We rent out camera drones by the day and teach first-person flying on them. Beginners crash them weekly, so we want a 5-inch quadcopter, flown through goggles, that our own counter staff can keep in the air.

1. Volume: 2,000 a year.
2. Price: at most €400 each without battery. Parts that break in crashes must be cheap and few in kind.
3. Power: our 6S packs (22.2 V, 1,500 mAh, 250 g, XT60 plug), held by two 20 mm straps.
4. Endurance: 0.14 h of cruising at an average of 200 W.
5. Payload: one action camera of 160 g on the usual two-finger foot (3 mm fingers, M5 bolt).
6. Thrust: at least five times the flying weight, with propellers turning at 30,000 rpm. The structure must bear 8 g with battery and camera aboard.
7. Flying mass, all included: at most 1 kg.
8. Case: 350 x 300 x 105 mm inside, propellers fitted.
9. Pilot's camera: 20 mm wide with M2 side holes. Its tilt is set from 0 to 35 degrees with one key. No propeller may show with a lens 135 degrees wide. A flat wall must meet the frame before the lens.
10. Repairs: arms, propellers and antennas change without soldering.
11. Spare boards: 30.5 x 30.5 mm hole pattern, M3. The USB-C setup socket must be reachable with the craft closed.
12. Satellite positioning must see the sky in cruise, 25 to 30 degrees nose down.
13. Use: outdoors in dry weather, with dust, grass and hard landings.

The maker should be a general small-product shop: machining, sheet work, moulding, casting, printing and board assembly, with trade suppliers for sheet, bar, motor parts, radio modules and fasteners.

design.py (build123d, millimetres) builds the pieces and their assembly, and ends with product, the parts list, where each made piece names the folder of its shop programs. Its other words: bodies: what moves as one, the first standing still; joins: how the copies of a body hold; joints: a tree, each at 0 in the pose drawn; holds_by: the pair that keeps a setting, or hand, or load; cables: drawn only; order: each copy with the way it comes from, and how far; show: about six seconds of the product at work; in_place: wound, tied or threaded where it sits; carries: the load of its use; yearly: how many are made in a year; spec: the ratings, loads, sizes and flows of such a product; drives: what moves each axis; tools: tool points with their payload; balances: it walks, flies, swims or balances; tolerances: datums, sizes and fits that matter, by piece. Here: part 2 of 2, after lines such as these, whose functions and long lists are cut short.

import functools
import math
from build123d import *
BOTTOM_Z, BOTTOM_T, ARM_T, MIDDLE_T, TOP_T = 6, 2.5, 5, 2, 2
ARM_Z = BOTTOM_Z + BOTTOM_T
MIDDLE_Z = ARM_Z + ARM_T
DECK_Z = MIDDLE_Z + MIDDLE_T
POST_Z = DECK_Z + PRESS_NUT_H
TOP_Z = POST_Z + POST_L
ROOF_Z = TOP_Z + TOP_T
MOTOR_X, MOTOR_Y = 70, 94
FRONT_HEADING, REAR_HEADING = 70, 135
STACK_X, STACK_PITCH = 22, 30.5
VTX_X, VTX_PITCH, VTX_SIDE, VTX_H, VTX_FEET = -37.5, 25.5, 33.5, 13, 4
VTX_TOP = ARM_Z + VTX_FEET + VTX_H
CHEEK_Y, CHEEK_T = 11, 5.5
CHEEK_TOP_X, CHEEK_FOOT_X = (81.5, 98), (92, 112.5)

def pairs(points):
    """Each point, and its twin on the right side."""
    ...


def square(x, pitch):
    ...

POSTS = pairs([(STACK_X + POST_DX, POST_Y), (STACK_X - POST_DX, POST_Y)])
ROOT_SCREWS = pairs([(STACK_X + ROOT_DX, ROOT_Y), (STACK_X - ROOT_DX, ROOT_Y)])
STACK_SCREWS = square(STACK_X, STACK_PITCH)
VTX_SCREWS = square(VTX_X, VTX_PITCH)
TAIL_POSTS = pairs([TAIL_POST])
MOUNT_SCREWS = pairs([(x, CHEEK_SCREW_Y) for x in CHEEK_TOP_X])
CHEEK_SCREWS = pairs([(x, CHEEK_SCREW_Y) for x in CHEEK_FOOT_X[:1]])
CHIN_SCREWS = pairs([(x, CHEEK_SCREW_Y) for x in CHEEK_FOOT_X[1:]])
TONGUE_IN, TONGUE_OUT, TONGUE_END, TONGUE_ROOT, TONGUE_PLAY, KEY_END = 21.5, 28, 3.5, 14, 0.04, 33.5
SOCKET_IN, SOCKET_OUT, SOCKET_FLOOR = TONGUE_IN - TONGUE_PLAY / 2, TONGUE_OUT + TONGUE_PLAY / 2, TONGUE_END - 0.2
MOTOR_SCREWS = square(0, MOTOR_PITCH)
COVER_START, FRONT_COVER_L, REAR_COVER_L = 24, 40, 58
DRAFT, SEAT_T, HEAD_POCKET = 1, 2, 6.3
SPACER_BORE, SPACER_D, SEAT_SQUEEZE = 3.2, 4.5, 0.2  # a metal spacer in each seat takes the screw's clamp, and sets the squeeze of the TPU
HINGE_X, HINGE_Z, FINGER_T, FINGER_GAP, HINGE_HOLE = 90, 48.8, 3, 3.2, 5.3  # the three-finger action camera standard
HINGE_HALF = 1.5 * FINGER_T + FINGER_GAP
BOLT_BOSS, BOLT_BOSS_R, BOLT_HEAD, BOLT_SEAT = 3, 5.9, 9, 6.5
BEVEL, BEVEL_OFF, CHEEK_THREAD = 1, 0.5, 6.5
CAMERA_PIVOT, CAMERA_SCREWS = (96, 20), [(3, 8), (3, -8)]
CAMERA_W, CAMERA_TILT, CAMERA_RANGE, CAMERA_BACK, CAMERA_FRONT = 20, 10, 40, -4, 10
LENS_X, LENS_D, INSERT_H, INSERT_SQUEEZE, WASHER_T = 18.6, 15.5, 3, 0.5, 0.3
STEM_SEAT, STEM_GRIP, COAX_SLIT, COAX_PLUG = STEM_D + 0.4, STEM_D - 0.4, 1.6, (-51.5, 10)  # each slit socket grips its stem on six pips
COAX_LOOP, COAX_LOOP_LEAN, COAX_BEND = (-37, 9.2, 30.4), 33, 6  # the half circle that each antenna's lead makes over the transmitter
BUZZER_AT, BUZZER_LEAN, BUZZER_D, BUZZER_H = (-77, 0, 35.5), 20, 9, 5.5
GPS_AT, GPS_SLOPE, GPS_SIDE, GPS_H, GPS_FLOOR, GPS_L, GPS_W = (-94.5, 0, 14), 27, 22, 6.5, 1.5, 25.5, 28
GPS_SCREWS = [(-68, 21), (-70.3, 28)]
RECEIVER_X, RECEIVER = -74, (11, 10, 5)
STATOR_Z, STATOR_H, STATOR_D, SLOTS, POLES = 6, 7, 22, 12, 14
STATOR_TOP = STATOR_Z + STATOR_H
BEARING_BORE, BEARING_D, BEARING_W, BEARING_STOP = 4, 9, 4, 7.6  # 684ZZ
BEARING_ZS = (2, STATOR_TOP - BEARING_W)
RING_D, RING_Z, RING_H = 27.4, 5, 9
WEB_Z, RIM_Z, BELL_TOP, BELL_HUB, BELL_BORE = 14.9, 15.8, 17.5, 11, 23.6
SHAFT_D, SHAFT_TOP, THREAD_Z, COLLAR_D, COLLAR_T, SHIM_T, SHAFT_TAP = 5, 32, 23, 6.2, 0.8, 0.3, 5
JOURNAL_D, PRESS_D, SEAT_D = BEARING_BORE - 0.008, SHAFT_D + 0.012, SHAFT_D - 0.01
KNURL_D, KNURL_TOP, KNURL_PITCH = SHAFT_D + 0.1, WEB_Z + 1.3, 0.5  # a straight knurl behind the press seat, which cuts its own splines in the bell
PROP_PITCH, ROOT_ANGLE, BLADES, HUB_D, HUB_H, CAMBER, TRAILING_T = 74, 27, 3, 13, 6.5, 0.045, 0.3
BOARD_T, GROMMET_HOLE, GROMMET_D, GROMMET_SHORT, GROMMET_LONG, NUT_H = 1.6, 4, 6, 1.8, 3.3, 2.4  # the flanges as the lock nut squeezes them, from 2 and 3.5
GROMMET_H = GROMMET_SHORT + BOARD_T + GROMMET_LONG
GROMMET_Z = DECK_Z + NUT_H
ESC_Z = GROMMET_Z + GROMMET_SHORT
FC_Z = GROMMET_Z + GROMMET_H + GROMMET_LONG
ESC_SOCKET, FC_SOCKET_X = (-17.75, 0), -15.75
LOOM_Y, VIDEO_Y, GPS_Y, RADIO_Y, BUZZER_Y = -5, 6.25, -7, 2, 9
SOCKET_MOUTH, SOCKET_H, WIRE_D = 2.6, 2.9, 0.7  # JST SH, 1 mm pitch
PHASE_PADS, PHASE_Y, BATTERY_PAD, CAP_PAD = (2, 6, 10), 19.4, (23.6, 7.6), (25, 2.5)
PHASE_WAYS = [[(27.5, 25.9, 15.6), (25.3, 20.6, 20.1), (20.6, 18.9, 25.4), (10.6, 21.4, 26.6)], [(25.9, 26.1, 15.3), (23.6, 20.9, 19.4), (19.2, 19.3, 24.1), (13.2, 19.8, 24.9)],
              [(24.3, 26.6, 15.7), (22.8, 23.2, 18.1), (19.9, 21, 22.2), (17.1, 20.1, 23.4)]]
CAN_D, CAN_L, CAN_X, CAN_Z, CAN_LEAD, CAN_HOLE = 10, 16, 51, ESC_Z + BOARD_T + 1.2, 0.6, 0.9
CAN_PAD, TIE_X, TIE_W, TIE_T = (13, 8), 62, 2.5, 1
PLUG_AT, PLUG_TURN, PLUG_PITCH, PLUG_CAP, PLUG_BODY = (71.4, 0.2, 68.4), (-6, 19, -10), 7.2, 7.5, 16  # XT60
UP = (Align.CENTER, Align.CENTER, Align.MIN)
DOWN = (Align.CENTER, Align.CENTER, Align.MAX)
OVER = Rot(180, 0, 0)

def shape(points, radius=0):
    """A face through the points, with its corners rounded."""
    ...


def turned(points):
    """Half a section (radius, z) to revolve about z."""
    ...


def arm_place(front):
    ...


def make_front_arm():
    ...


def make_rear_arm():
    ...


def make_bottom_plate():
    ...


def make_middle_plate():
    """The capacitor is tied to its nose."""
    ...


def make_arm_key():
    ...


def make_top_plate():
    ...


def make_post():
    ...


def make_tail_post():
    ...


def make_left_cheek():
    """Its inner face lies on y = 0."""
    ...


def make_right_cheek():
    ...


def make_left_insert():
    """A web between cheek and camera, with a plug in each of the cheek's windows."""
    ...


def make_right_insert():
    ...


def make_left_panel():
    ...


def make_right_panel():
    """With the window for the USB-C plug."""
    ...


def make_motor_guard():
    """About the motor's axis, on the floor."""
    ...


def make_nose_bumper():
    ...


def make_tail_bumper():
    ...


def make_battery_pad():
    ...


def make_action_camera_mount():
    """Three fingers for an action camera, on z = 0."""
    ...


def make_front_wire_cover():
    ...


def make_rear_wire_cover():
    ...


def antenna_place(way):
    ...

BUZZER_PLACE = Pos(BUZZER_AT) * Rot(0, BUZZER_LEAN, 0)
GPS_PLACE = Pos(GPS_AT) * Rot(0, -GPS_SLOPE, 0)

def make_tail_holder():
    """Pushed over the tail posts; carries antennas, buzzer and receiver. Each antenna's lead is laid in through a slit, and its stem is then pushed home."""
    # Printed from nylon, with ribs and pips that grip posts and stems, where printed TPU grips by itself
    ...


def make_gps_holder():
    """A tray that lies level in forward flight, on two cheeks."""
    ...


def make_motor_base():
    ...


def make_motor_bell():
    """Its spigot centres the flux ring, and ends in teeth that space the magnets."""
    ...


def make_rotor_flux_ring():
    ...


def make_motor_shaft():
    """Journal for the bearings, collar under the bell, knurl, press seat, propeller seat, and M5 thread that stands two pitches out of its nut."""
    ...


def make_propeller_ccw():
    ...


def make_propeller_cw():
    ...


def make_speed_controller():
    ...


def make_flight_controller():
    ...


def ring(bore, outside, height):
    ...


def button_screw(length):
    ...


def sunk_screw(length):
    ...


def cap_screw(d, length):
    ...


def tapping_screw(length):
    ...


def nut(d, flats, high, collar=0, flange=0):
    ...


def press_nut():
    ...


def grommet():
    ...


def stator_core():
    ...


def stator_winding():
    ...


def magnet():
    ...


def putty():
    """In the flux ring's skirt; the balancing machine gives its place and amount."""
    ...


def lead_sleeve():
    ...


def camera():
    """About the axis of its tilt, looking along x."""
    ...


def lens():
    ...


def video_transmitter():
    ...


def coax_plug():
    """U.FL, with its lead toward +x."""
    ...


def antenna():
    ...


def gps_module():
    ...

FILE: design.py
def receiver():
    with BuildPart() as part:
        Box(*RECEIVER[:2], 2.5, align=UP)
        with Locations((-2.5, 0)):
            Box(3, 4, RECEIVER[2], align=UP)
    return part.part


def buzzer():
    with BuildPart() as part:
        Cylinder(BUZZER_D / 2, BUZZER_H, align=UP)
        with Locations((0, 0, BUZZER_H)):
            Hole(1, 1.5)
    return part.part


def capacitor():
    """Lying along x, with its two leads toward -x and bent down through the board."""
    reach = CAN_X - STACK_X - CAP_PAD[0]
    with BuildPart() as part:
        Cylinder(CAN_D / 2, CAN_L, rotation=(0, 90, 0), align=UP)
        fillet(part.edges().filter_by(GeomType.CIRCLE), 0.8)
        for _, y in pairs([CAP_PAD]):
            with BuildLine() as lead:
                FilletPolyline((0, y, 0), (-reach, y, 0), (-reach, y, ESC_Z - 0.8 - CAN_Z), radius=0.9)
            with BuildSketch(Plane.YZ), Locations((y, 0)):
                Circle(CAN_LEAD / 2)
            sweep(path=lead.wire())
    return part.part


def foam_pad():
    """The capacitor is drawn 0.5 into it."""
    with BuildPart() as part:
        Box(*CAN_PAD, CAN_Z - CAN_D / 2 - DECK_Z + 0.5, align=UP)
    return part.part


def cable_tie():
    """Round the capacitor and the middle plate's nose."""
    r, low = CAN_D / 2, MIDDLE_Z - CAN_Z
    with BuildPart() as part:
        with BuildSketch(Plane.YZ):
            for grown, mode in ((TIE_T, Mode.ADD), (0, Mode.SUBTRACT)):
                Circle(r + grown, mode=mode)
                Rectangle(2 * (r + grown), grown - low, align=(Align.CENTER, Align.MAX), mode=mode)
        extrude(amount=TIE_W)
        with Locations((TIE_W / 2, r + TIE_T, low / 2)):
            Box(TIE_W + 2, 3, 4, align=(Align.CENTER, Align.MIN, Align.CENTER))
    return part.part


def plug_housing():
    key = [(-4.1, -5), (-1.8, -7.8), (1.8, -7.8), (4.1, -5), (4.1, 7.8), (-4.1, 7.8)]
    with BuildPart() as part:
        extrude(Pos(Z=PLUG_CAP) * shape(key, 0.6), PLUG_BODY)
        extrude(Pos(Z=PLUG_CAP) * shape([(1.1 * x, 1.05 * y) for x, y in key], 0.8), 1.2)
        extrude(Pos(Z=PLUG_CAP) * shape([(0.92 * x, 0.92 * y) for x, y in key], 1.2), -PLUG_CAP, taper=2)
        extrude(Pos(Z=PLUG_CAP + PLUG_BODY) * shape([(0.8 * x, 0.9 * y) for x, y in key], 0.4), -8, mode=Mode.SUBTRACT)
        with Locations(*pairs([(0, PLUG_PITCH / 2)])):
            Cylinder(2.2, 2, align=UP, mode=Mode.SUBTRACT)
            Hole(1.75, 30)
    return part.part


def plug_pin():
    top = PLUG_CAP + PLUG_BODY - 0.5
    with BuildPart() as part:
        revolve(turned([(0, 2), (1.75, 2), (1.75, top - 0.6), (1.2, top), (0, top)]))
        with Locations((0, 0, top)), PolarLocations(0, 2, angular_range=180):
            Box(4, 0.4, 5, align=DOWN, mode=Mode.SUBTRACT)
    return part.part


# ---------------------------------------------------------------- places
CRAFT = Rot(0, 0, -90)
# name, at the front, side, hand (1: anticlockwise from above), heading of one blade
ROTORS = [("front left", True, 1, 1, 19), ("front right", True, -1, -1, 42), ("rear left", False, 1, -1, 40), ("rear right", False, -1, 1, 41)]
TIPS = [CRAFT * Pos(MOTOR_X if front else -MOTOR_X, way * MOTOR_Y) * Rot(0, 0, way * (FRONT_HEADING if front else REAR_HEADING)) for _, front, way, _, _ in ROTORS]
MOTORS = [tip * Pos(Z=MIDDLE_Z) for tip in TIPS]
SPINNERS = [Pos(motor.position) * CRAFT * Rot(0, 0, rotor[4]) for motor, rotor in zip(MOTORS, ROTORS)]
CAMERA = CRAFT * Pos(CAMERA_PIVOT[0], 0, CAMERA_PIVOT[1]) * Rot(0, -CAMERA_TILT, 0)
PLUG = CRAFT * Pos(PLUG_AT) * Rot(*PLUG_TURN)


def above(points, z):
    return [CRAFT * Pos(x, y, z) for x, y in points]


def below(points, z):
    return [place * OVER for place in above(points, z)]


def sideways(x, y, z):
    """For a screw that goes in from the side on which y lies."""
    return Pos(x, y, z) * Rot(-math.copysign(90, y), 0, 0)


SPACERS = [*[tip * Pos(x, y, ARM_Z) * OVER for tip in TIPS for x, y in MOTOR_SCREWS[:2]], *below(CHIN_SCREWS + TAIL_POSTS, BOTTOM_Z), *above(MOUNT_SCREWS, ROOF_Z)]


if __name__ == "__main__":
    front_arm, rear_arm, post_, tail_post, guard = make_front_arm(), make_rear_arm(), make_post(), make_tail_post(), make_motor_guard()
    front_cover, rear_cover, ccw, cw = make_front_wire_cover(), make_rear_wire_cover(), make_propeller_ccw(), make_propeller_cw()
    base, bell, flux_ring, shaft = make_motor_base(), make_motor_bell(), make_rotor_flux_ring(), make_motor_shaft()
    core, winding, pole, sleeve = stator_core(), stator_winding(), magnet(), lead_sleeve()
    outer, inner, shim, o_ring = ring(5.7, BEARING_D, BEARING_W), ring(BEARING_BORE, 5.6, BEARING_W), ring(BEARING_BORE + 0.05, 5.6, SHIM_T), Torus(2.5, 0.5)
    button = {length: button_screw(length) for length in (4, 8, 10, 12, 16, 30)}
    sunk_8, cap_8, tapper = sunk_screw(8), cap_screw(2, 8), tapping_screw(8)
    flange_nut, plain_nut, lock_nut, clinch = nut(5, 8, 4.2, 1.8, 11), nut(3, 5.5, NUT_H), nut(3, 5.5, NUT_H, 1.6), press_nut()
    damper, aerial, pin, aerial_plug, dab = grommet(), antenna(), plug_pin(), coax_plug(), putty()
    spacer, washer = ring(SPACER_BORE, SPACER_D, SEAT_T), ring(2.2, 4.5, WASHER_T)
    assembly = Compound(children=[
        CRAFT * Pos(Z=BOTTOM_Z) * make_bottom_plate(),  # Bottom plate-1
        CRAFT * Pos(Z=ARM_Z) * make_arm_key(),  # Arm key-1
        TIPS[0] * Pos(Z=ARM_Z) * front_arm,  # Front arm-1
        MOTORS[1] * OVER * front_arm,  # Front arm-2
        TIPS[2] * Pos(Z=ARM_Z) * rear_arm,  # Rear arm-1
        MOTORS[3] * OVER * rear_arm,  # Rear arm-2
        CRAFT * Pos(Z=MIDDLE_Z) * make_middle_plate(),  # Middle plate-1
        CRAFT * Pos(Z=TOP_Z) * make_top_plate(),  # Top plate-1
        *[place * clinch for place in above(POSTS + ROOT_SCREWS, DECK_Z)],  # Press nut
        *[place * button[12] for place in below(ROOT_SCREWS, BOTTOM_Z)],  # Arm screw
        *[place * button[16] for place in below(POSTS, BOTTOM_Z)],  # Post screw
        *[place * post_ for place in above(POSTS, POST_Z)],  # Post
        *[place * tail_post for place in above(TAIL_POSTS, ARM_Z)],  # Tail post
        *[place * sunk_8 for place in above(POSTS + TAIL_POSTS, ROOF_Z)],  # Top screw
        CRAFT * Pos(Y=CHEEK_Y) * make_left_cheek(),  # Left cheek-1
        CRAFT * Pos(Y=-CHEEK_Y) * make_right_cheek(),  # Right cheek-1
        CRAFT * Pos(Y=CHEEK_Y) * make_left_insert(),  # Left insert-1
        CRAFT * Pos(Y=-CHEEK_Y) * make_right_insert(),  # Right insert-1
        *[place * button[8] for place in below(CHEEK_SCREWS, BOTTOM_Z) + above(MOUNT_SCREWS, ROOF_Z + SEAT_T)],  # Cheek screw, thread lock
        CRAFT * make_nose_bumper(),  # Nose bumper-1
        CRAFT * make_tail_bumper(),  # Tail bumper-1
        *[place * button[10] for place in below(CHIN_SCREWS + TAIL_POSTS, BOTTOM_Z - SEAT_T)],  # Bumper screw, thread lock
        CAMERA * camera(),  # Camera-1
        CAMERA * Pos(X=LENS_X) * Rot(0, 90, 0) * lens(),  # Camera lens-1
        *[CAMERA * sideways(x, way * (CHEEK_Y + INSERT_H), z) * washer for way in (1, -1) for x, z in CAMERA_SCREWS],  # Camera washer
        *[CAMERA * sideways(x, way * (CHEEK_Y + INSERT_H + WASHER_T), z) * cap_8 for way in (1, -1) for x, z in CAMERA_SCREWS],  # Camera screw, thread lock
        CRAFT * make_left_panel(),  # Left panel-1
        CRAFT * make_right_panel(),  # Right panel-1
        CRAFT * Pos(Z=ROOF_Z) * make_battery_pad(),  # Battery pad-1
        CRAFT * Pos(Z=ROOF_Z) * make_action_camera_mount(),  # Action camera mount-1
        CRAFT * sideways(HINGE_X, BOLT_SEAT, HINGE_Z) * cap_screw(5, 25),  # Mount bolt-1
        CRAFT * sideways(HINGE_X, -HINGE_HALF, HINGE_Z) * nut(5, 8, 4.2, 0, 11),  # Mount nut-1
        CRAFT * make_tail_holder(),  # Tail holder-1
        CRAFT * GPS_PLACE * make_gps_holder(),  # GPS holder-1
        *[CRAFT * sideways(x, way * GPS_W / 2, z) * tapper for way in (1, -1) for x, z in GPS_SCREWS],  # GPS screw
        CRAFT * GPS_PLACE * Pos(Z=GPS_FLOOR) * gps_module(),  # GPS module-1
        CRAFT * Pos(RECEIVER_X, 0, ARM_Z + 1.5) * receiver(),  # Receiver-1
        CRAFT * BUZZER_PLACE * buzzer(),  # Buzzer-1
        *[CRAFT * antenna_place(way) * aerial for way in (1, -1)],  # Antenna
        CRAFT * Pos(VTX_X, 0, ARM_Z) * video_transmitter(),  # Video transmitter-1
        *[place * aerial_plug for place in above(pairs([COAX_PLUG]), VTX_TOP)],  # Coaxial plug
        *[place * cap_8 for place in below(VTX_SCREWS, BOTTOM_Z)],  # Transmitter screw
        *[place * button[30] for place in below(STACK_SCREWS, BOTTOM_Z)],  # Stack screw
        *[place * plain_nut for place in above(STACK_SCREWS, DECK_Z)],  # Stack nut
        *[place * damper for place in above(STACK_SCREWS, GROMMET_Z) + below(STACK_SCREWS, GROMMET_Z + 2 * GROMMET_H)],  # Grommet
        *[place * lock_nut for place in above(STACK_SCREWS, GROMMET_Z + 2 * GROMMET_H)],  # Stack lock nut
        CRAFT * Pos(STACK_X, 0, ESC_Z) * make_speed_controller(),  # Speed controller-1
        CRAFT * Pos(STACK_X, 0, FC_Z) * make_flight_controller(),  # Flight controller-1
        CRAFT * Pos(CAN_X, 0, CAN_Z) * capacitor(),  # Capacitor-1
        CRAFT * Pos(CAN_X + CAN_L / 2, 0, DECK_Z) * foam_pad(),  # Capacitor pad-1
        CRAFT * Pos(TIE_X, 0, CAN_Z) * cable_tie(),  # Cable tie-1
        PLUG * plug_housing(),  # Battery plug-1
        *[PLUG * Pos(Y=way * PLUG_PITCH / 2) * pin for way in (1, -1)],  # Plug pin
        *[tip * guard for tip in TIPS],  # Motor guard
        *[place * spacer for place in SPACERS],  # Spacer
        *[motor * Pos(X=-COVER_START - FRONT_COVER_L) * front_cover for motor in MOTORS[:2]],  # Front wire cover
        *[motor * Pos(X=-COVER_START - REAR_COVER_L) * rear_cover for motor in MOTORS[2:]],  # Rear wire cover
        *[motor * Pos(X=0.5 - COVER_START) * sleeve for motor in MOTORS],  # Lead sleeve
        *[tip * Pos(x, y, ARM_Z - SEAT_T) * OVER * button[10] for tip in TIPS for x, y in MOTOR_SCREWS[:2]],  # Guard screw, thread lock
        *[tip * Pos(x, y, ARM_Z) * OVER * button[8] for tip in TIPS for x, y in MOTOR_SCREWS[2:]],  # Motor screw, thread lock
        *[motor * base for motor in MOTORS],  # Motor base
        *[motor * core for motor in MOTORS],  # Stator
        *[motor * winding for motor in MOTORS],  # Stator winding
        *[motor * Pos(Z=z) * outer for motor in MOTORS for z in BEARING_ZS],  # Bearing outer ring
        *[motor * Pos(Z=z) * inner for motor in MOTORS for z in BEARING_ZS],  # Bearing inner ring
        *[place * shaft for place in SPINNERS],  # Motor shaft
        *[place * bell for place in SPINNERS],  # Motor bell
        *[place * Pos(Z=RING_Z) * flux_ring for place in SPINNERS],  # Rotor flux ring
        *[place * Rot(0, 0, k * 360 / POLES) * pole for place in SPINNERS for k in range(0, POLES, 2)],  # North magnet
        *[place * Rot(0, 0, k * 360 / POLES) * pole for place in SPINNERS for k in range(1, POLES, 2)],  # South magnet
        *[place * dab for place in SPINNERS],  # Balancing putty
        *[place * Pos(Z=STATOR_TOP) * shim for place in SPINNERS],  # Shaft washer
        *[place * Pos(Z=(STATOR_TOP + SHIM_T + WEB_Z - COLLAR_T) / 2) * o_ring for place in SPINNERS],  # Shaft O-ring
        *[place * Pos(Z=BEARING_ZS[0]) * OVER * button[4] for place in SPINNERS],  # Shaft screw, thread lock
        *[place * Pos(Z=BELL_TOP) * ccw for place in SPINNERS[::3]],  # Propeller CCW
        *[place * Pos(Z=BELL_TOP) * cw for place in SPINNERS[1:3]],  # Propeller CW
        *[place * Pos(Z=BELL_TOP + HUB_H) * flange_nut for place in SPINNERS],  # Propeller nut
    ])


# ---------------------------------------------------------------- product
def world(x, y, z):
    return [round(y, 3), round(-x, 3), round(z, 3)]


def spot(place, *point):
    return [round(v, 3) for v in (place * Pos(*point)).position]


def way_of(place, *direction):
    return [round(b - a, 3) for a, b in zip(spot(place, 0, 0, 0), spot(place, *direction))]


def copies(name, *numbers):
    """All of so many copies, or those from the first number to the second."""
    first, last = numbers if len(numbers) == 2 else (1, numbers[0])
    return [f"{name}-{k}" for k in range(first, last + 1)]


def of_motor(name, k, each=1):
    return copies(name, k * each + 1, (k + 1) * each)


def made(name, material, finish, **more):
    return {name: {"folder": name.lower().replace(" ", "_"), "material": material, "finish": finish, **more}}


def tapped(d, pitch, start, end, male=False):
    return {"male": male, "d": d, "pitch": pitch, "from": list(start), "to": list(end)}


def put(names, way=(0, 0, 1), travel=40):
    """way: where they come from, in the craft's own axes."""
    return {"put": [names] if isinstance(names, str) else names, "from": world(*way), "travel": travel}


TOP, UNDER, LEFT, RIGHT, AHEAD, AFT = (0, 0, 1), (0, 0, -1), (0, 1, 0), (0, -1, 0), (1, 0, 0), (-1, 0, 0)
PROPELLERS = ["Propeller CCW-1", "Propeller CW-1", "Propeller CW-2", "Propeller CCW-2"]
ARMS = copies("Front arm", 2) + copies("Rear arm", 2)
COVERS = copies("Front wire cover", 2) + copies("Rear wire cover", 2)
SHAFT_THREADS = [tapped(SHAFT_D, 0.8, (0, 0, SHAFT_TOP), (0, 0, THREAD_Z), male=True), tapped(3, 0.5, (0, 0, BEARING_ZS[0]), (0, 0, BEARING_ZS[0] + SHAFT_TAP))]
CARBON, BLACK, SOFT, ANODISED, ORANGE, SMOKE = "#26282b plastic", "#1f2023 plastic", "#303236 plastic", "black anodised", "#e2571e plastic", "#8d969d plastic"


def cheek_threads(way):
    y = way * CHEEK_T / 2
    return ([tapped(3, 0.5, (x, y, TOP_Z), (x, y, TOP_Z - CHEEK_THREAD)) for x in CHEEK_TOP_X] + [tapped(3, 0.5, (x, y, ARM_Z), (x, y, ARM_Z + CHEEK_THREAD)) for x in CHEEK_FOOT_X])


def flanks(place, fores, ways, offsets):
    """The gripping faces of tongues or sockets, each held within 0.02."""
    y = (TONGUE_END + TONGUE_ROOT) / 2
    return {"features": [{"at": spot(place.inverse(), STACK_X + fore * x, way * y, ARM_T / 2), "place": 0.02} for fore in fores for way in ways for x in offsets]}


def spacer_steps(piece, first, last):
    """A TPU piece with its spacers pushed in."""
    return {"group": piece.lower(), "steps": [{"put": [piece]}, put(copies("Spacer", first, last))]}


def motor_steps(k):
    """The rotor is balanced to G6.3, 0.035 g mm, once its glue has cured."""
    one = lambda name, each=1: of_motor(name, k, each)
    lower, upper = map(list, zip(one("Bearing outer ring", 2), one("Bearing inner ring", 2)))
    return [{"group": f"rotor {k + 1}", "steps": [{"put": one("Motor bell")}, put(one("Motor shaft"), UNDER), put(one("Rotor flux ring"), UNDER),
                                                  put(one("North magnet", POLES // 2), UNDER), put(one("South magnet", POLES // 2), UNDER), put(one("Balancing putty"), UNDER),
                                                  put(one("Shaft O-ring"), UNDER), put(one("Shaft washer"), UNDER)]},
            # Both bearings are pressed in by their outer rings; the shaft slides in the inner rings, so that the O-ring preloads them against the shaft screw, and the rotor comes off by hand
            {"group": f"motor {k + 1}", "steps": [{"put": one("Motor base")}, put(lower, UNDER), put(upper), put(one("Stator") + one("Stator winding")),
                                                  put(f"@rotor {k + 1}"), put(one("Shaft screw, thread lock"), UNDER)]}]


def cable(d, finish, *points):
    """points: (x, y, z) and the direction there, in the craft's own axes; a third entry names another body than the frame."""
    return {"d": d, "finish": finish, "through": [[p[2] if len(p) > 2 else "frame", world(*p[0]), world(*p[1])] for p in points]}


def local(place, *point):
    """A point of a placed piece, in the craft's own axes."""
    return tuple(spot(CRAFT.inverse() * place, *point))


def heading(place, *direction):
    return tuple(way_of(CRAFT.inverse() * place, *direction))


def phase_lead(k, n):
    """From the winding along the arm, under its cover and the side panel, round the stack screw to its pad."""
    _, front, way, _, _ = ROTORS[k]
    fore, motor = (1 if front else -1), MOTORS[k]
    across, inward = (n - 1) * 1.8 * way * fore, heading(motor, -1, 0, 0)
    end = COVER_START + (FRONT_COVER_L if front else REAR_COVER_L)
    on_arm = [(local(motor, -x, across, z), inward) for x, z in ((8.3, 3.2), (15, 1.3), (COVER_START, 1.2), (end, 1.1))]
    inside = [Vector(on_arm[-1][0]), *[Vector(STACK_X + fore * x, way * y, z) for x, y, z in PHASE_WAYS[n]], Vector(STACK_X + fore * PHASE_PADS[n], way * PHASE_Y, ESC_Z + BOARD_T + 0.85)]
    bends = [(b, (b - a).normalized() + (c - b).normalized()) for a, b, c in zip(inside, inside[1:], inside[2:])]
    return cable(1.6, "black rubber", *on_arm, *bends, (inside[-1], (-fore, -0.3 * way, -0.2)))


def battery_lead(way, colour):
    return cable(4, colour, ((STACK_X + BATTERY_PAD[0], way * BATTERY_PAD[1], ESC_Z + BOARD_T + 2), (1, 0, 0.3)), ((60.5, way * 3.6, ROOF_Z - 1), (0.42, -0.15 * way, 0.9)),
                 (local(PLUG, 0, way * PLUG_PITCH / 2, 2), heading(PLUG, 0, 0, 1)))


def loom(colours, *points):
    """Wires side by side, from right to left. points: (x, y, z) of the middle, direction, and pitch."""
    return [cable(WIRE_D, f"{colour} plastic", *[((x, y + pitch * (k - (len(colours) - 1) / 2), z), way) for (x, y, z), way, pitch in points]) for k, colour in enumerate(colours)]


def antenna_lead(way):
    """It ends in a loop over the transmitter, long enough to lift the tail holder off its posts."""
    place, (x, y) = CRAFT * antenna_place(way), COAX_PLUG
    down = heading(place, 0, 0, -1)
    middle = CRAFT * Pos(COAX_LOOP[0], way * COAX_LOOP[1], COAX_LOOP[2]) * Rot(-way * COAX_LOOP_LEAN, 0, 0)
    loop = [(local(turn, COAX_BEND, 0, 0), heading(turn, 0, way, 0)) for turn in (middle * Rot(0, 0, way * angle) for angle in range(-90, 91, 45))]
    return cable(1.13, "black rubber", (local(place, 0, 0, 0), down), (local(place, 0, 0, -2.5), down), ((-62.5, way * 3.7, 27.6), (1, 0, 0.1)), ((-53, way * 3.9, 31), (1, 0, 0.35)),
                 *loop, ((x + 3.5, way * y, VTX_TOP + 1.2), AFT))


ESC_MOUTH, FC_MOUTH = STACK_X + ESC_SOCKET[0] - SOCKET_MOUTH, STACK_X + FC_SOCKET_X - SOCKET_MOUTH
OVER_ESC, OVER_FC, UNDER_FC = ESC_Z + BOARD_T + SOCKET_H / 2, FC_Z + BOARD_T + SOCKET_H / 2, FC_Z - SOCKET_H / 2
VTX_FRONT = VTX_X + VTX_SIDE / 2
GPS = CRAFT * GPS_PLACE
STACK_LOOM = loom(["white", "blue", "green", "yellow", "orange", "red", "black"],
                  ((ESC_MOUTH, 0.5, OVER_ESC), AFT, 1), ((-3.5, -0.5, OVER_ESC), (-1, -0.35, 0), 1), ((-8, -2.8, (OVER_ESC + OVER_FC) / 2), (0, -0.2, 1), 0.9), ((-3.5, -4.2, OVER_FC), (1, -0.1, 0), 1), ((FC_MOUTH, LOOM_Y + 0.5, OVER_FC), AHEAD, 1))
VIDEO_LOOM = loom(["grey", "yellow", "white", "black", "red"],
                  ((FC_MOUTH, VIDEO_Y, OVER_FC), AFT, 1), ((-9, 7, 27), (-0.7, 0, -0.7), 0.8), ((VTX_FRONT, 7, 21.5), AFT, 1))
GPS_LOOM = loom(["black", "red", "white", "yellow", "green", "blue"],
                ((FC_MOUTH, GPS_Y, UNDER_FC), AFT, 1), ((-8, -9, UNDER_FC), (-1, -0.1, 0), 0.8), ((-30, -5, 28), (-1, 0.25, 0), 0.8), ((-52, 0, 28.5), AFT, 0.8), ((-60.5, 0, 25), (-0.7, 0, -0.7), 0.8),
                ((-68, 0, 21), AFT, 0.8), ((-72, 0, 21), AFT, 0.8), ((-80, 0, 23), AFT, 0.9), (local(GPS, GPS_SIDE / 2, 0, GPS_FLOOR + 1.5), heading(GPS, -1, 0, 0), 1))
RADIO_LOOM = loom(["black", "red", "white", "yellow"],
                  ((FC_MOUTH, RADIO_Y, UNDER_FC), AFT, 1), ((-9, 2.8, UNDER_FC), AFT, 0.8), ((-30, 1.5, 26.6), AFT, 0.8), ((-52, 0, 26.8), AFT, 0.8), ((-58, 0, 20.5), UNDER, 0.8), ((-64, 0, 13.5), (-1, 0, -0.2), 1),
                  ((RECEIVER_X + 3.5, 0, ARM_Z + 4.4), AFT, 2))
BUZZER_LOOM = loom(["red", "black"],
                   ((FC_MOUTH, BUZZER_Y, UNDER_FC), AFT, 1), ((-10, 10.5, 28), (-1, 0, 0.15), 0.8), ((-30, 4, 29), (-1, -0.35, 0), 0.8), ((-52, 0, 30.5), AFT, 0.8), ((-61.5, 0, 27), (-0.7, 0, -0.7), 0.8),
                   ((-68, 0, 23), AFT, 0.8), ((-73, 0, 23), AFT, 0.8), ((-78.7, 0, 29.5), (0.1, 0, 1), 1.2), (BUZZER_AT, heading(CRAFT * BUZZER_PLACE, 0, 0, 1), 2.4))
# The bow behind the camera is its slack for the whole tilt
CAMERA_LEAD = cable(2, "black rubber", (local(CAMERA, CAMERA_BACK, 0, 0), heading(CAMERA, -1, 0, 0), "camera"), ((80, 1, 15), (-1, 0, -0.2)), ((70, -4.5, 15), (-0.75, -0.65, 0.1)),
                    ((60, -9, DECK_Z + 1.3), AFT), ((STACK_X, -9, DECK_Z + 1.3), AFT), ((VTX_FRONT, -9, DECK_Z + 1.3), AFT))

product = {
    "name": "5-inch deadcat FPV quadcopter",
    "yearly": 2000,
    "balances": True,
    "pieces": {
        **{k: v for name in ("Bottom plate", "Arm key", "Middle plate", "Top plate") for k, v in made(name, "phenolic laminate", CARBON).items()},
        **made("Front arm", "aluminium 7075-T6", ANODISED), **made("Rear arm", "aluminium 7075-T6", ANODISED),
        **made("Post", "aluminium 6061-T6", ANODISED), **made("Tail post", "aluminium 6061-T6", ANODISED),
        **made("Left cheek", "aluminium 7075-T6", "dark grey anodised", threads=cheek_threads(1)), **made("Right cheek", "aluminium 7075-T6", "dark grey anodised", threads=cheek_threads(-1)),
        **made("Left insert", "silicone", BLACK), **made("Right insert", "silicone", BLACK), **made("Battery pad", "rubber EPDM", "#45474e plastic"),
        **made("Left panel", "PC", ORANGE), **made("Right panel", "PC", ORANGE),
        **made("Nose bumper", "TPU", SOFT), **made("Tail bumper", "TPU", SOFT), **made("Motor guard", "TPU", SOFT), **made("Action camera mount", "TPU", SOFT),
        **made("Tail holder", "PA12", SOFT), **made("GPS holder", "TPU", SOFT),
        **made("Front wire cover", "PC", "#63666c plastic"), **made("Rear wire cover", "PC", "#63666c plastic"),
        **made("Propeller CCW", "PC", SMOKE), **made("Propeller CW", "PC", SMOKE),
        **made("Motor base", "aluminium 7075-T6", ANODISED), **made("Motor bell", "aluminium 7075-T6", ANODISED),
        **made("Rotor flux ring", "mild steel S235", "blackened steel"), **made("Motor shaft", "stainless steel 420", "stainless steel", threads=SHAFT_THREADS),
        **made("Speed controller", "FR4", BLACK), **made("Flight controller", "FR4", BLACK),
        "Stator": {"bought": "wound brushless stator 2207, 12 slots, 1960 KV, 25 V 45 A, sensorless", "material": "electrical steel M270-35A", "finish": "#2f4a3c paint", "grams": 7.5},
        "Stator winding": {"bought": "wound brushless stator 2207, 12 slots, 1960 KV, 25 V 45 A, sensorless", "material": "copper", "finish": "#5c3018 paint", "grams": 6},
        "North magnet": {"bought": "arc magnet N52SH 7 x 4.4 x 1.5, north pole inside", "material": "neodymium", "finish": "nickel", "grams": 0.35},
        "South magnet": {"bought": "arc magnet N52SH 7 x 4.4 x 1.5, south pole inside", "material": "neodymium", "finish": "nickel", "grams": 0.35},
        "Balancing putty": {"bought": "two-part epoxy balancing putty", "material": "epoxy", "finish": "#2f62b0 plastic", "grams": 0.01},
        "Bearing outer ring": {"bought": "BEARING 684"}, "Bearing inner ring": {"bought": "BEARING 684"},
        "Shaft washer": {"bought": "shim washer 4 x 5.6 x 0.3", "material": "brass", "finish": "brass", "grams": 0.03},
        "Shaft O-ring": {"bought": "ORING 4x1"},
        "Shaft screw, thread lock": {"bought": "ISO7380 M3x4"},
        "Propeller nut": {"bought": "low flange lock nut M5 x 6, nylon insert", "material": "steel", "finish": "blackened steel", "grams": 1.5, "threads": [tapped(5, 0.8, (0, 0, 0), (0, 0, 4.2))]},
        "Mount nut": {"bought": "low flange nut M5 x 4.2", "material": "stainless steel", "finish": "stainless steel", "grams": 1.5, "threads": [tapped(5, 0.8, (0, 0, 0), (0, 0, 4.2))]},
        "Mount bolt": {"bought": "ISO4762 M5x25", "finish": "stainless steel"},
        "Press nut": {"bought": "CLINCH M3", "finish": "blackened steel"},
        "Arm screw": {"bought": "ISO7380 M3x12"}, "Post screw": {"bought": "ISO7380 M3x16"}, "Stack screw": {"bought": "ISO7380 M3x30"},
        "Cheek screw, thread lock": {"bought": "ISO7380 M3x8", "finish": "stainless steel"}, "Motor screw, thread lock": {"bought": "ISO7380 M3x8"}, "Bumper screw, thread lock": {"bought": "ISO7380 M3x10"}, "Guard screw, thread lock": {"bought": "ISO7380 M3x10"},
        "Top screw": {"bought": "ISO10642 M3x8"}, "Camera screw, thread lock": {"bought": "ISO4762 M2x8", "finish": "stainless steel"}, "Transmitter screw": {"bought": "ISO4762 M2x8"},
        "GPS screw": {"bought": "TAPPING 2.2x8"},
        "Camera washer": {"bought": "small washer ISO 7092 M2, 2.2 x 4.5 x 0.3", "material": "stainless steel", "finish": "stainless steel", "grams": 0.03},
        "Spacer": {"bought": "round spacer 3.2 x 4.5 x 2", "material": "aluminium", "finish": ANODISED, "grams": 0.04},
        "Stack nut": {"bought": "ISO4032 M3"}, "Stack lock nut": {"bought": "ISO10511 M3", "finish": "blackened steel"},
        "Grommet": {"bought": "silicone stack grommet M3, 6 x 7.1", "material": "silicone", "finish": "#b8362c plastic", "grams": 0.15},
        "Lead sleeve": {"bought": "heat-shrink sleeve 5 x 10", "material": "rubber", "finish": "black rubber", "grams": 0.1},
        "Camera": {"bought": "digital FPV camera 20 mm, 4K", "material": "aluminium", "finish": "#34363a paint", "grams": 13,
                   "threads": [tapped(2, 0.4, (x, way * CAMERA_W / 2, z), (x, way * (CAMERA_W / 2 - 5), z)) for way in (1, -1) for x, z in CAMERA_SCREWS]},
        "Camera lens": {"bought": "digital FPV camera 20 mm, 4K", "material": "glass", "finish": "#16302a plastic", "grams": 1},
        "Video transmitter": {"bought": "digital video transmitter 5.8 GHz, 7 to 26 V 8 W", "material": "aluminium", "finish": "#4a4e52 paint", "grams": 18,
                              "threads": [tapped(2, 0.4, (x, y, 0), (x, y, 7)) for x, y in square(0, VTX_PITCH)]},

        "Antenna": {"bought": "5.8 GHz lollipop antenna with U.FL lead", "material": "ABS", "finish": "#34373b plastic", "grams": 2.5},
        "Coaxial plug": {"bought": "U.FL plug, crimped on 1.13 mm coaxial lead", "material": "brass", "finish": "gold", "grams": 0.05},
        "GPS module": {"bought": "M10 GPS module with compass, 22 x 22, 5 V 0.2 W", "material": "ceramic", "finish": "#3a3c40 plastic", "grams": 8},
        "Receiver": {"bought": "2.4 GHz radio receiver with ceramic antenna, 5 V 0.5 W", "material": "FR4", "finish": "#1d5c34 plastic", "grams": 0.6},
        "Buzzer": {"bought": "active buzzer 9 x 5.5, 5 V 0.15 W", "material": "ABS", "finish": BLACK, "grams": 0.8},
        "Capacitor": {"bought": "low-ESR electrolytic capacitor 470 uF 35 V, 10 x 16", "material": "aluminium", "finish": "#23262b plastic", "grams": 2.2},
        "Capacitor pad": {"bought": "double-sided foam tape 13 x 8 x 2.5", "material": "foam", "finish": BLACK, "grams": 0.05},
        "Cable tie": {"bought": "cable tie 2.5 x 100", "material": "PA6", "finish": BLACK, "grams": 0.15},
        "Battery plug": {"bought": "XT60H plug 60 A, for a 6S battery 22.2 V 1.5 Ah", "material": "PA6", "finish": "#3d3e44 plastic", "grams": 2},
        "Plug pin": {"bought": "XT60H plug 60 A, for a 6S battery 22.2 V 1.5 Ah", "material": "brass", "finish": "gold", "grams": 1.2},
    },
    "bodies": {
        "frame": ["Bottom plate-1"],
        **{f"{rotor[0]} rotor": [c for name, each in (("Motor shaft", 1), ("Motor bell", 1), ("Rotor flux ring", 1), ("North magnet", POLES // 2), ("South magnet", POLES // 2), ("Balancing putty", 1),
                                                          ("Bearing inner ring", 2), ("Shaft washer", 1), ("Shaft O-ring", 1), ("Shaft screw, thread lock", 1), ("Propeller nut", 1))
                                 for c in of_motor(name, k, each)] + [PROPELLERS[k]] for k, rotor in enumerate(ROTORS)},
        "camera": ["Camera-1", "Camera lens-1", *copies("Camera screw, thread lock", 4), *copies("Camera washer", 4)],
    },
    "joins": [
        *[[c, "Middle plate-1", "press"] for c in copies("Press nut", 8)],
        # Outer rings are pressed in with retaining compound, which holds them when the base is hot
        *[[c, f"Motor base-{k + 1}", "press"] for k in range(4) for c in of_motor("Bearing outer ring", k, 2)],
        # The shaft's light press centres the bell and is sealed with retaining compound, its knurl takes the lock nut's torque, and the nut clamps the bell on the collar
        *[[f"{a}-{k}", f"{b}-{k}", how] for k in range(1, 5) for a, b, how in (("Stator", "Motor base", "glue"), ("Motor shaft", "Motor bell", "press"), ("Rotor flux ring", "Motor bell", "glue"))],
        *[[c, f"Rotor flux ring-{k + 1}", "glue"] for k in range(4) for c in of_motor("North magnet", k, POLES // 2) + of_motor("South magnet", k, POLES // 2) + of_motor("Balancing putty", k)],
        # Covers, pad, GPS module and receiver are stuck on with adhesive tape, and peel off for repairs
        *[[cover, arm_, "glue"] for cover, arm_ in zip(COVERS, ARMS)],
        ["Battery pad-1", "Top plate-1", "glue"], ["GPS module-1", "GPS holder-1", "glue"], ["Receiver-1", "Tail holder-1", "glue"],
        # The buzzer is bedded in neutral-cure silicone; the antennas are pushed into their sockets, and pull out by hand
        ["Buzzer-1", "Tail holder-1", "glue"], *[[c, "Tail holder-1", "press"] for c in copies("Tail post", 2) + copies("Antenna", 2)],
        *[[c, "Video transmitter-1", "press"] for c in copies("Coaxial plug", 2)],
        ["Capacitor-1", "Speed controller-1", "solder"], ["Capacitor pad-1", "Middle plate-1", "glue"], ["Capacitor pad-1", "Capacitor-1", "glue"], ["Cable tie-1", "Capacitor-1", "tie"], ["Cable tie-1", "Middle plate-1", "tie"],
    ],
    "joints": [
        *[{"name": rotor[0], "type": "hinge", "on": "frame", "moves": f"{rotor[0]} rotor", "at": spot(motor, 0, 0, STATOR_Z), "axis": [0, 0, 1]} for rotor, motor in zip(ROTORS, MOTORS)],
        {"name": "camera tilt", "type": "hinge", "on": "frame", "moves": "camera", "at": spot(CAMERA, 0, 0, 0), "axis": world(*RIGHT), "range": [-CAMERA_TILT, CAMERA_RANGE - CAMERA_TILT],
         "holds_by": ["Camera washer-1", "Left insert-1"]},
    ],
    # 1960 KV is 4.87 mN m an ampere: 15 A lasting and 45 A at the peak; 30,000 rpm under load
    "drives": [{"joint": rotor[0], "by": [f"Stator-{k + 1}", f"Rotor flux ring-{k + 1}"], "rated": 0.073, "peak": 0.22, "speed": 180000, "brake": False} for k, rotor in enumerate(ROTORS)],
    "tools": [{"on": "Action camera mount-1", "at": world(HINGE_X, 0, HINGE_Z), "payload_kg": 0.16}],
    # Rails
    #   22.2 V, 60 A lasting and 180 A in a burst: 6S battery (not fitted), XT60 plug, two 12 AWG leads, speed controller; 0.75 A of it to the flight controller by the stack loom
    #   10 V 0.15 A and 3.3 V 0.06 A: converter and regulator on the speed controller, for its gate drivers and processors
    #   12 V 0.7 A: converter on the flight controller, by the video loom to the transmitter, which feeds the camera
    #   5 V 0.5 A: converter on the flight controller, for GPS module, receiver and buzzer; 3.3 V 0.25 A of it for processor, gyro, barometer, memory and setup link
    # Motors and sensors
    #   each motor, 45 A at the peak: three half bridges of the speed controller (1.43 milliohm a switch), three 20 AWG phase leads; its position is read from the back EMF, and it brakes through its bridges
    #   battery current: two shunts and their amplifier on the speed controller, stack loom, analogue input; the four throttle signals go by the same loom
    #   gyro and barometer: on the flight controller, SPI and I2C
    #   GPS and compass: UART 6 and I2C, GPS loom; receiver: UART 2, radio loom; buzzer: low-side switch, buzzer loom
    #   camera: coaxial lead to the transmitter; transmitter: UART 1, video loom; antennas: a coaxial lead each
    # Stop: the arming switch of the radio, or a lost link, shuts all bridges; the battery plug is the only isolator, and there is no fuse
    # The looms end in JST SH plugs, each of its own size (stack 8 ways, GPS 6, video 5, radio 4, buzzer 2), which are left out
    "cables": [
        battery_lead(1, "#c8202a plastic"), battery_lead(-1, "black rubber"),
        *[phase_lead(k, n) for k in range(4) for n in range(3)],
        *STACK_LOOM, *VIDEO_LOOM, *GPS_LOOM, *RADIO_LOOM, *BUZZER_LOOM, CAMERA_LEAD, antenna_lead(1), antenna_lead(-1),
    ],
    "order": [
        *[step for k in range(4) for step in motor_steps(k)],
        {"group": "middle plate", "steps": [{"put": ["Middle plate-1"]}, put(copies("Press nut", 8))]},
        {"group": "nose", "steps": [{"put": ["Camera-1", "Camera lens-1"]}, put("Left insert-1", LEFT), put("Right insert-1", RIGHT), put("Left cheek-1", LEFT), put("Right cheek-1", RIGHT),
                                    put(copies("Camera washer", 2), LEFT), put(copies("Camera washer", 3, 4), RIGHT),
                                    put(copies("Camera screw, thread lock", 2), LEFT), put(copies("Camera screw, thread lock", 3, 4), RIGHT)]},
        {"group": "speed controller", "steps": [{"put": ["Speed controller-1"]}, put(copies("Grommet", 4)), put("Capacitor-1")]},
        {"group": "flight controller", "steps": [{"put": ["Flight controller-1"]}, put(copies("Grommet", 5, 8), UNDER)]},
        {"group": "GPS", "steps": [{"put": ["GPS holder-1"]}, put("GPS module-1", heading(CRAFT * GPS_PLACE, 0, 0, 1))]},
        {"group": "tail", "steps": [{"put": ["Tail holder-1"]}, put("Receiver-1", AHEAD), put("Buzzer-1", heading(CRAFT * BUZZER_PLACE, 0, 0, 1)), put("@GPS", AFT),
                                    put(copies("GPS screw", 2), LEFT), put(copies("GPS screw", 3, 4), RIGHT), *[put(f"Antenna-{k}", heading(CRAFT * antenna_place(way), 0, 0, 1)) for k, way in ((1, 1), (2, -1))]]},
        *[spacer_steps(f"Motor guard-{k}", 2 * k - 1, 2 * k) for k in range(1, 5)],
        spacer_steps("Nose bumper-1", 9, 10), spacer_steps("Tail bumper-1", 11, 12), spacer_steps("Action camera mount-1", 13, 16),
        # The stack screws pilot key and middle plate; their nuts stay one turn loose while the arms slide into the sandwich, and are tightened once the arms' screws are in
        {"put": ["Bottom plate-1"]}, put(copies("Stack screw", 4), UNDER), put("Arm key-1"), put("@middle plate"), put(copies("Stack nut", 4)),
        put(ARMS[::2], LEFT), put(ARMS[1::2], RIGHT), put(copies("Arm screw", 4) + copies("Post screw", 4), UNDER), put(copies("Post", 4)),
        put("@nose"), put(["@nose bumper-1", "@tail bumper-1"], UNDER), put(copies("Cheek screw, thread lock", 2) + copies("Bumper screw, thread lock", 4), UNDER), put(copies("Tail post", 2)),
        put([f"@motor {k}" for k in range(1, 5)]), put(copies("Motor screw, thread lock", 8), UNDER), put([f"@motor guard-{k}" for k in range(1, 5)], UNDER), put(copies("Guard screw, thread lock", 8), UNDER),
        put("Capacitor pad-1"), put("@speed controller"), {"put": ["Cable tie-1"], "in_place": "tied"}, put(copies("Lead sleeve", 4)), put(COVERS),
        # The tail's looms are plugged into the flight controller before it goes down on its screws
        put("Video transmitter-1"), put(copies("Transmitter screw", 4), UNDER), put("@tail"), put(copies("Coaxial plug", 2)), put("@flight controller"), put(copies("Stack lock nut", 4)),
        put(["Left panel-1", "Right panel-1"]),
        put("Top plate-1"), put(copies("Top screw", 6)), put("@action camera mount-1"), put(copies("Cheek screw, thread lock", 3, 6)), put("Mount bolt-1", LEFT), put("Mount nut-1", RIGHT), put("Battery pad-1"),
        put(["Battery plug-1", *copies("Plug pin", 2)]), put(PROPELLERS), put(copies("Propeller nut", 4)),
    ],
    "tolerances": {
        "Motor bell": {"features": [{"at": [0, 0, WEB_Z + 1], "size": "H6"}]},
        "Motor shaft": {"features": [{"at": [PRESS_D / 2, 0, KNURL_TOP + 0.5], "size": "h5"}, {"at": [JOURNAL_D / 2, 0, BEARING_ZS[1]], "size": "h5"}]},
        "Front arm": flanks(arm_place(True), [1], [1], (TONGUE_IN, TONGUE_OUT)), "Rear arm": flanks(arm_place(False), [-1], [1], (TONGUE_IN, TONGUE_OUT)),
        "Arm key": flanks(Pos(), (1, -1), (1, -1), (SOCKET_IN, SOCKET_OUT)),
    },
    "show": [{"move": {"camera tilt": 25}, "seconds": 1},
             {"move": {rotor[0]: 360 * rotor[3] for rotor in ROTORS}, "seconds": 1.5},
             {"move": {rotor[0]: 2880 * rotor[3] for rotor in ROTORS}, "seconds": 3, "steady": True},
             {"move": {"camera tilt": 0}, "seconds": 0.8}],
    # A rotor gives 15 N at 30,000 rpm; the frame is rated for 17.5 N a rotor, or 8 g with battery and action camera: the loads of these two, and of the body on the four arms
    # The battery and its two hook-and-loop straps are not fitted; the straps' pull is the load under the top plate
    "carries": [{"on": ["Battery pad-1"], "newtons": 20}, {"on": ["Top plate-1"], "newtons": 20, "way": [0, 0, 1]}, {"on": ["Action camera mount-1"], "newtons": 13}],
    "spec": {"grams": 435, "volts": 22.2, "watts": 200, "run_hours": 0.14, "use": "outdoor", "rpm": 30000, "loads": [{"on": "Middle plate-1", "newtons": 70, "way": [0, 0, -1]}]},
}
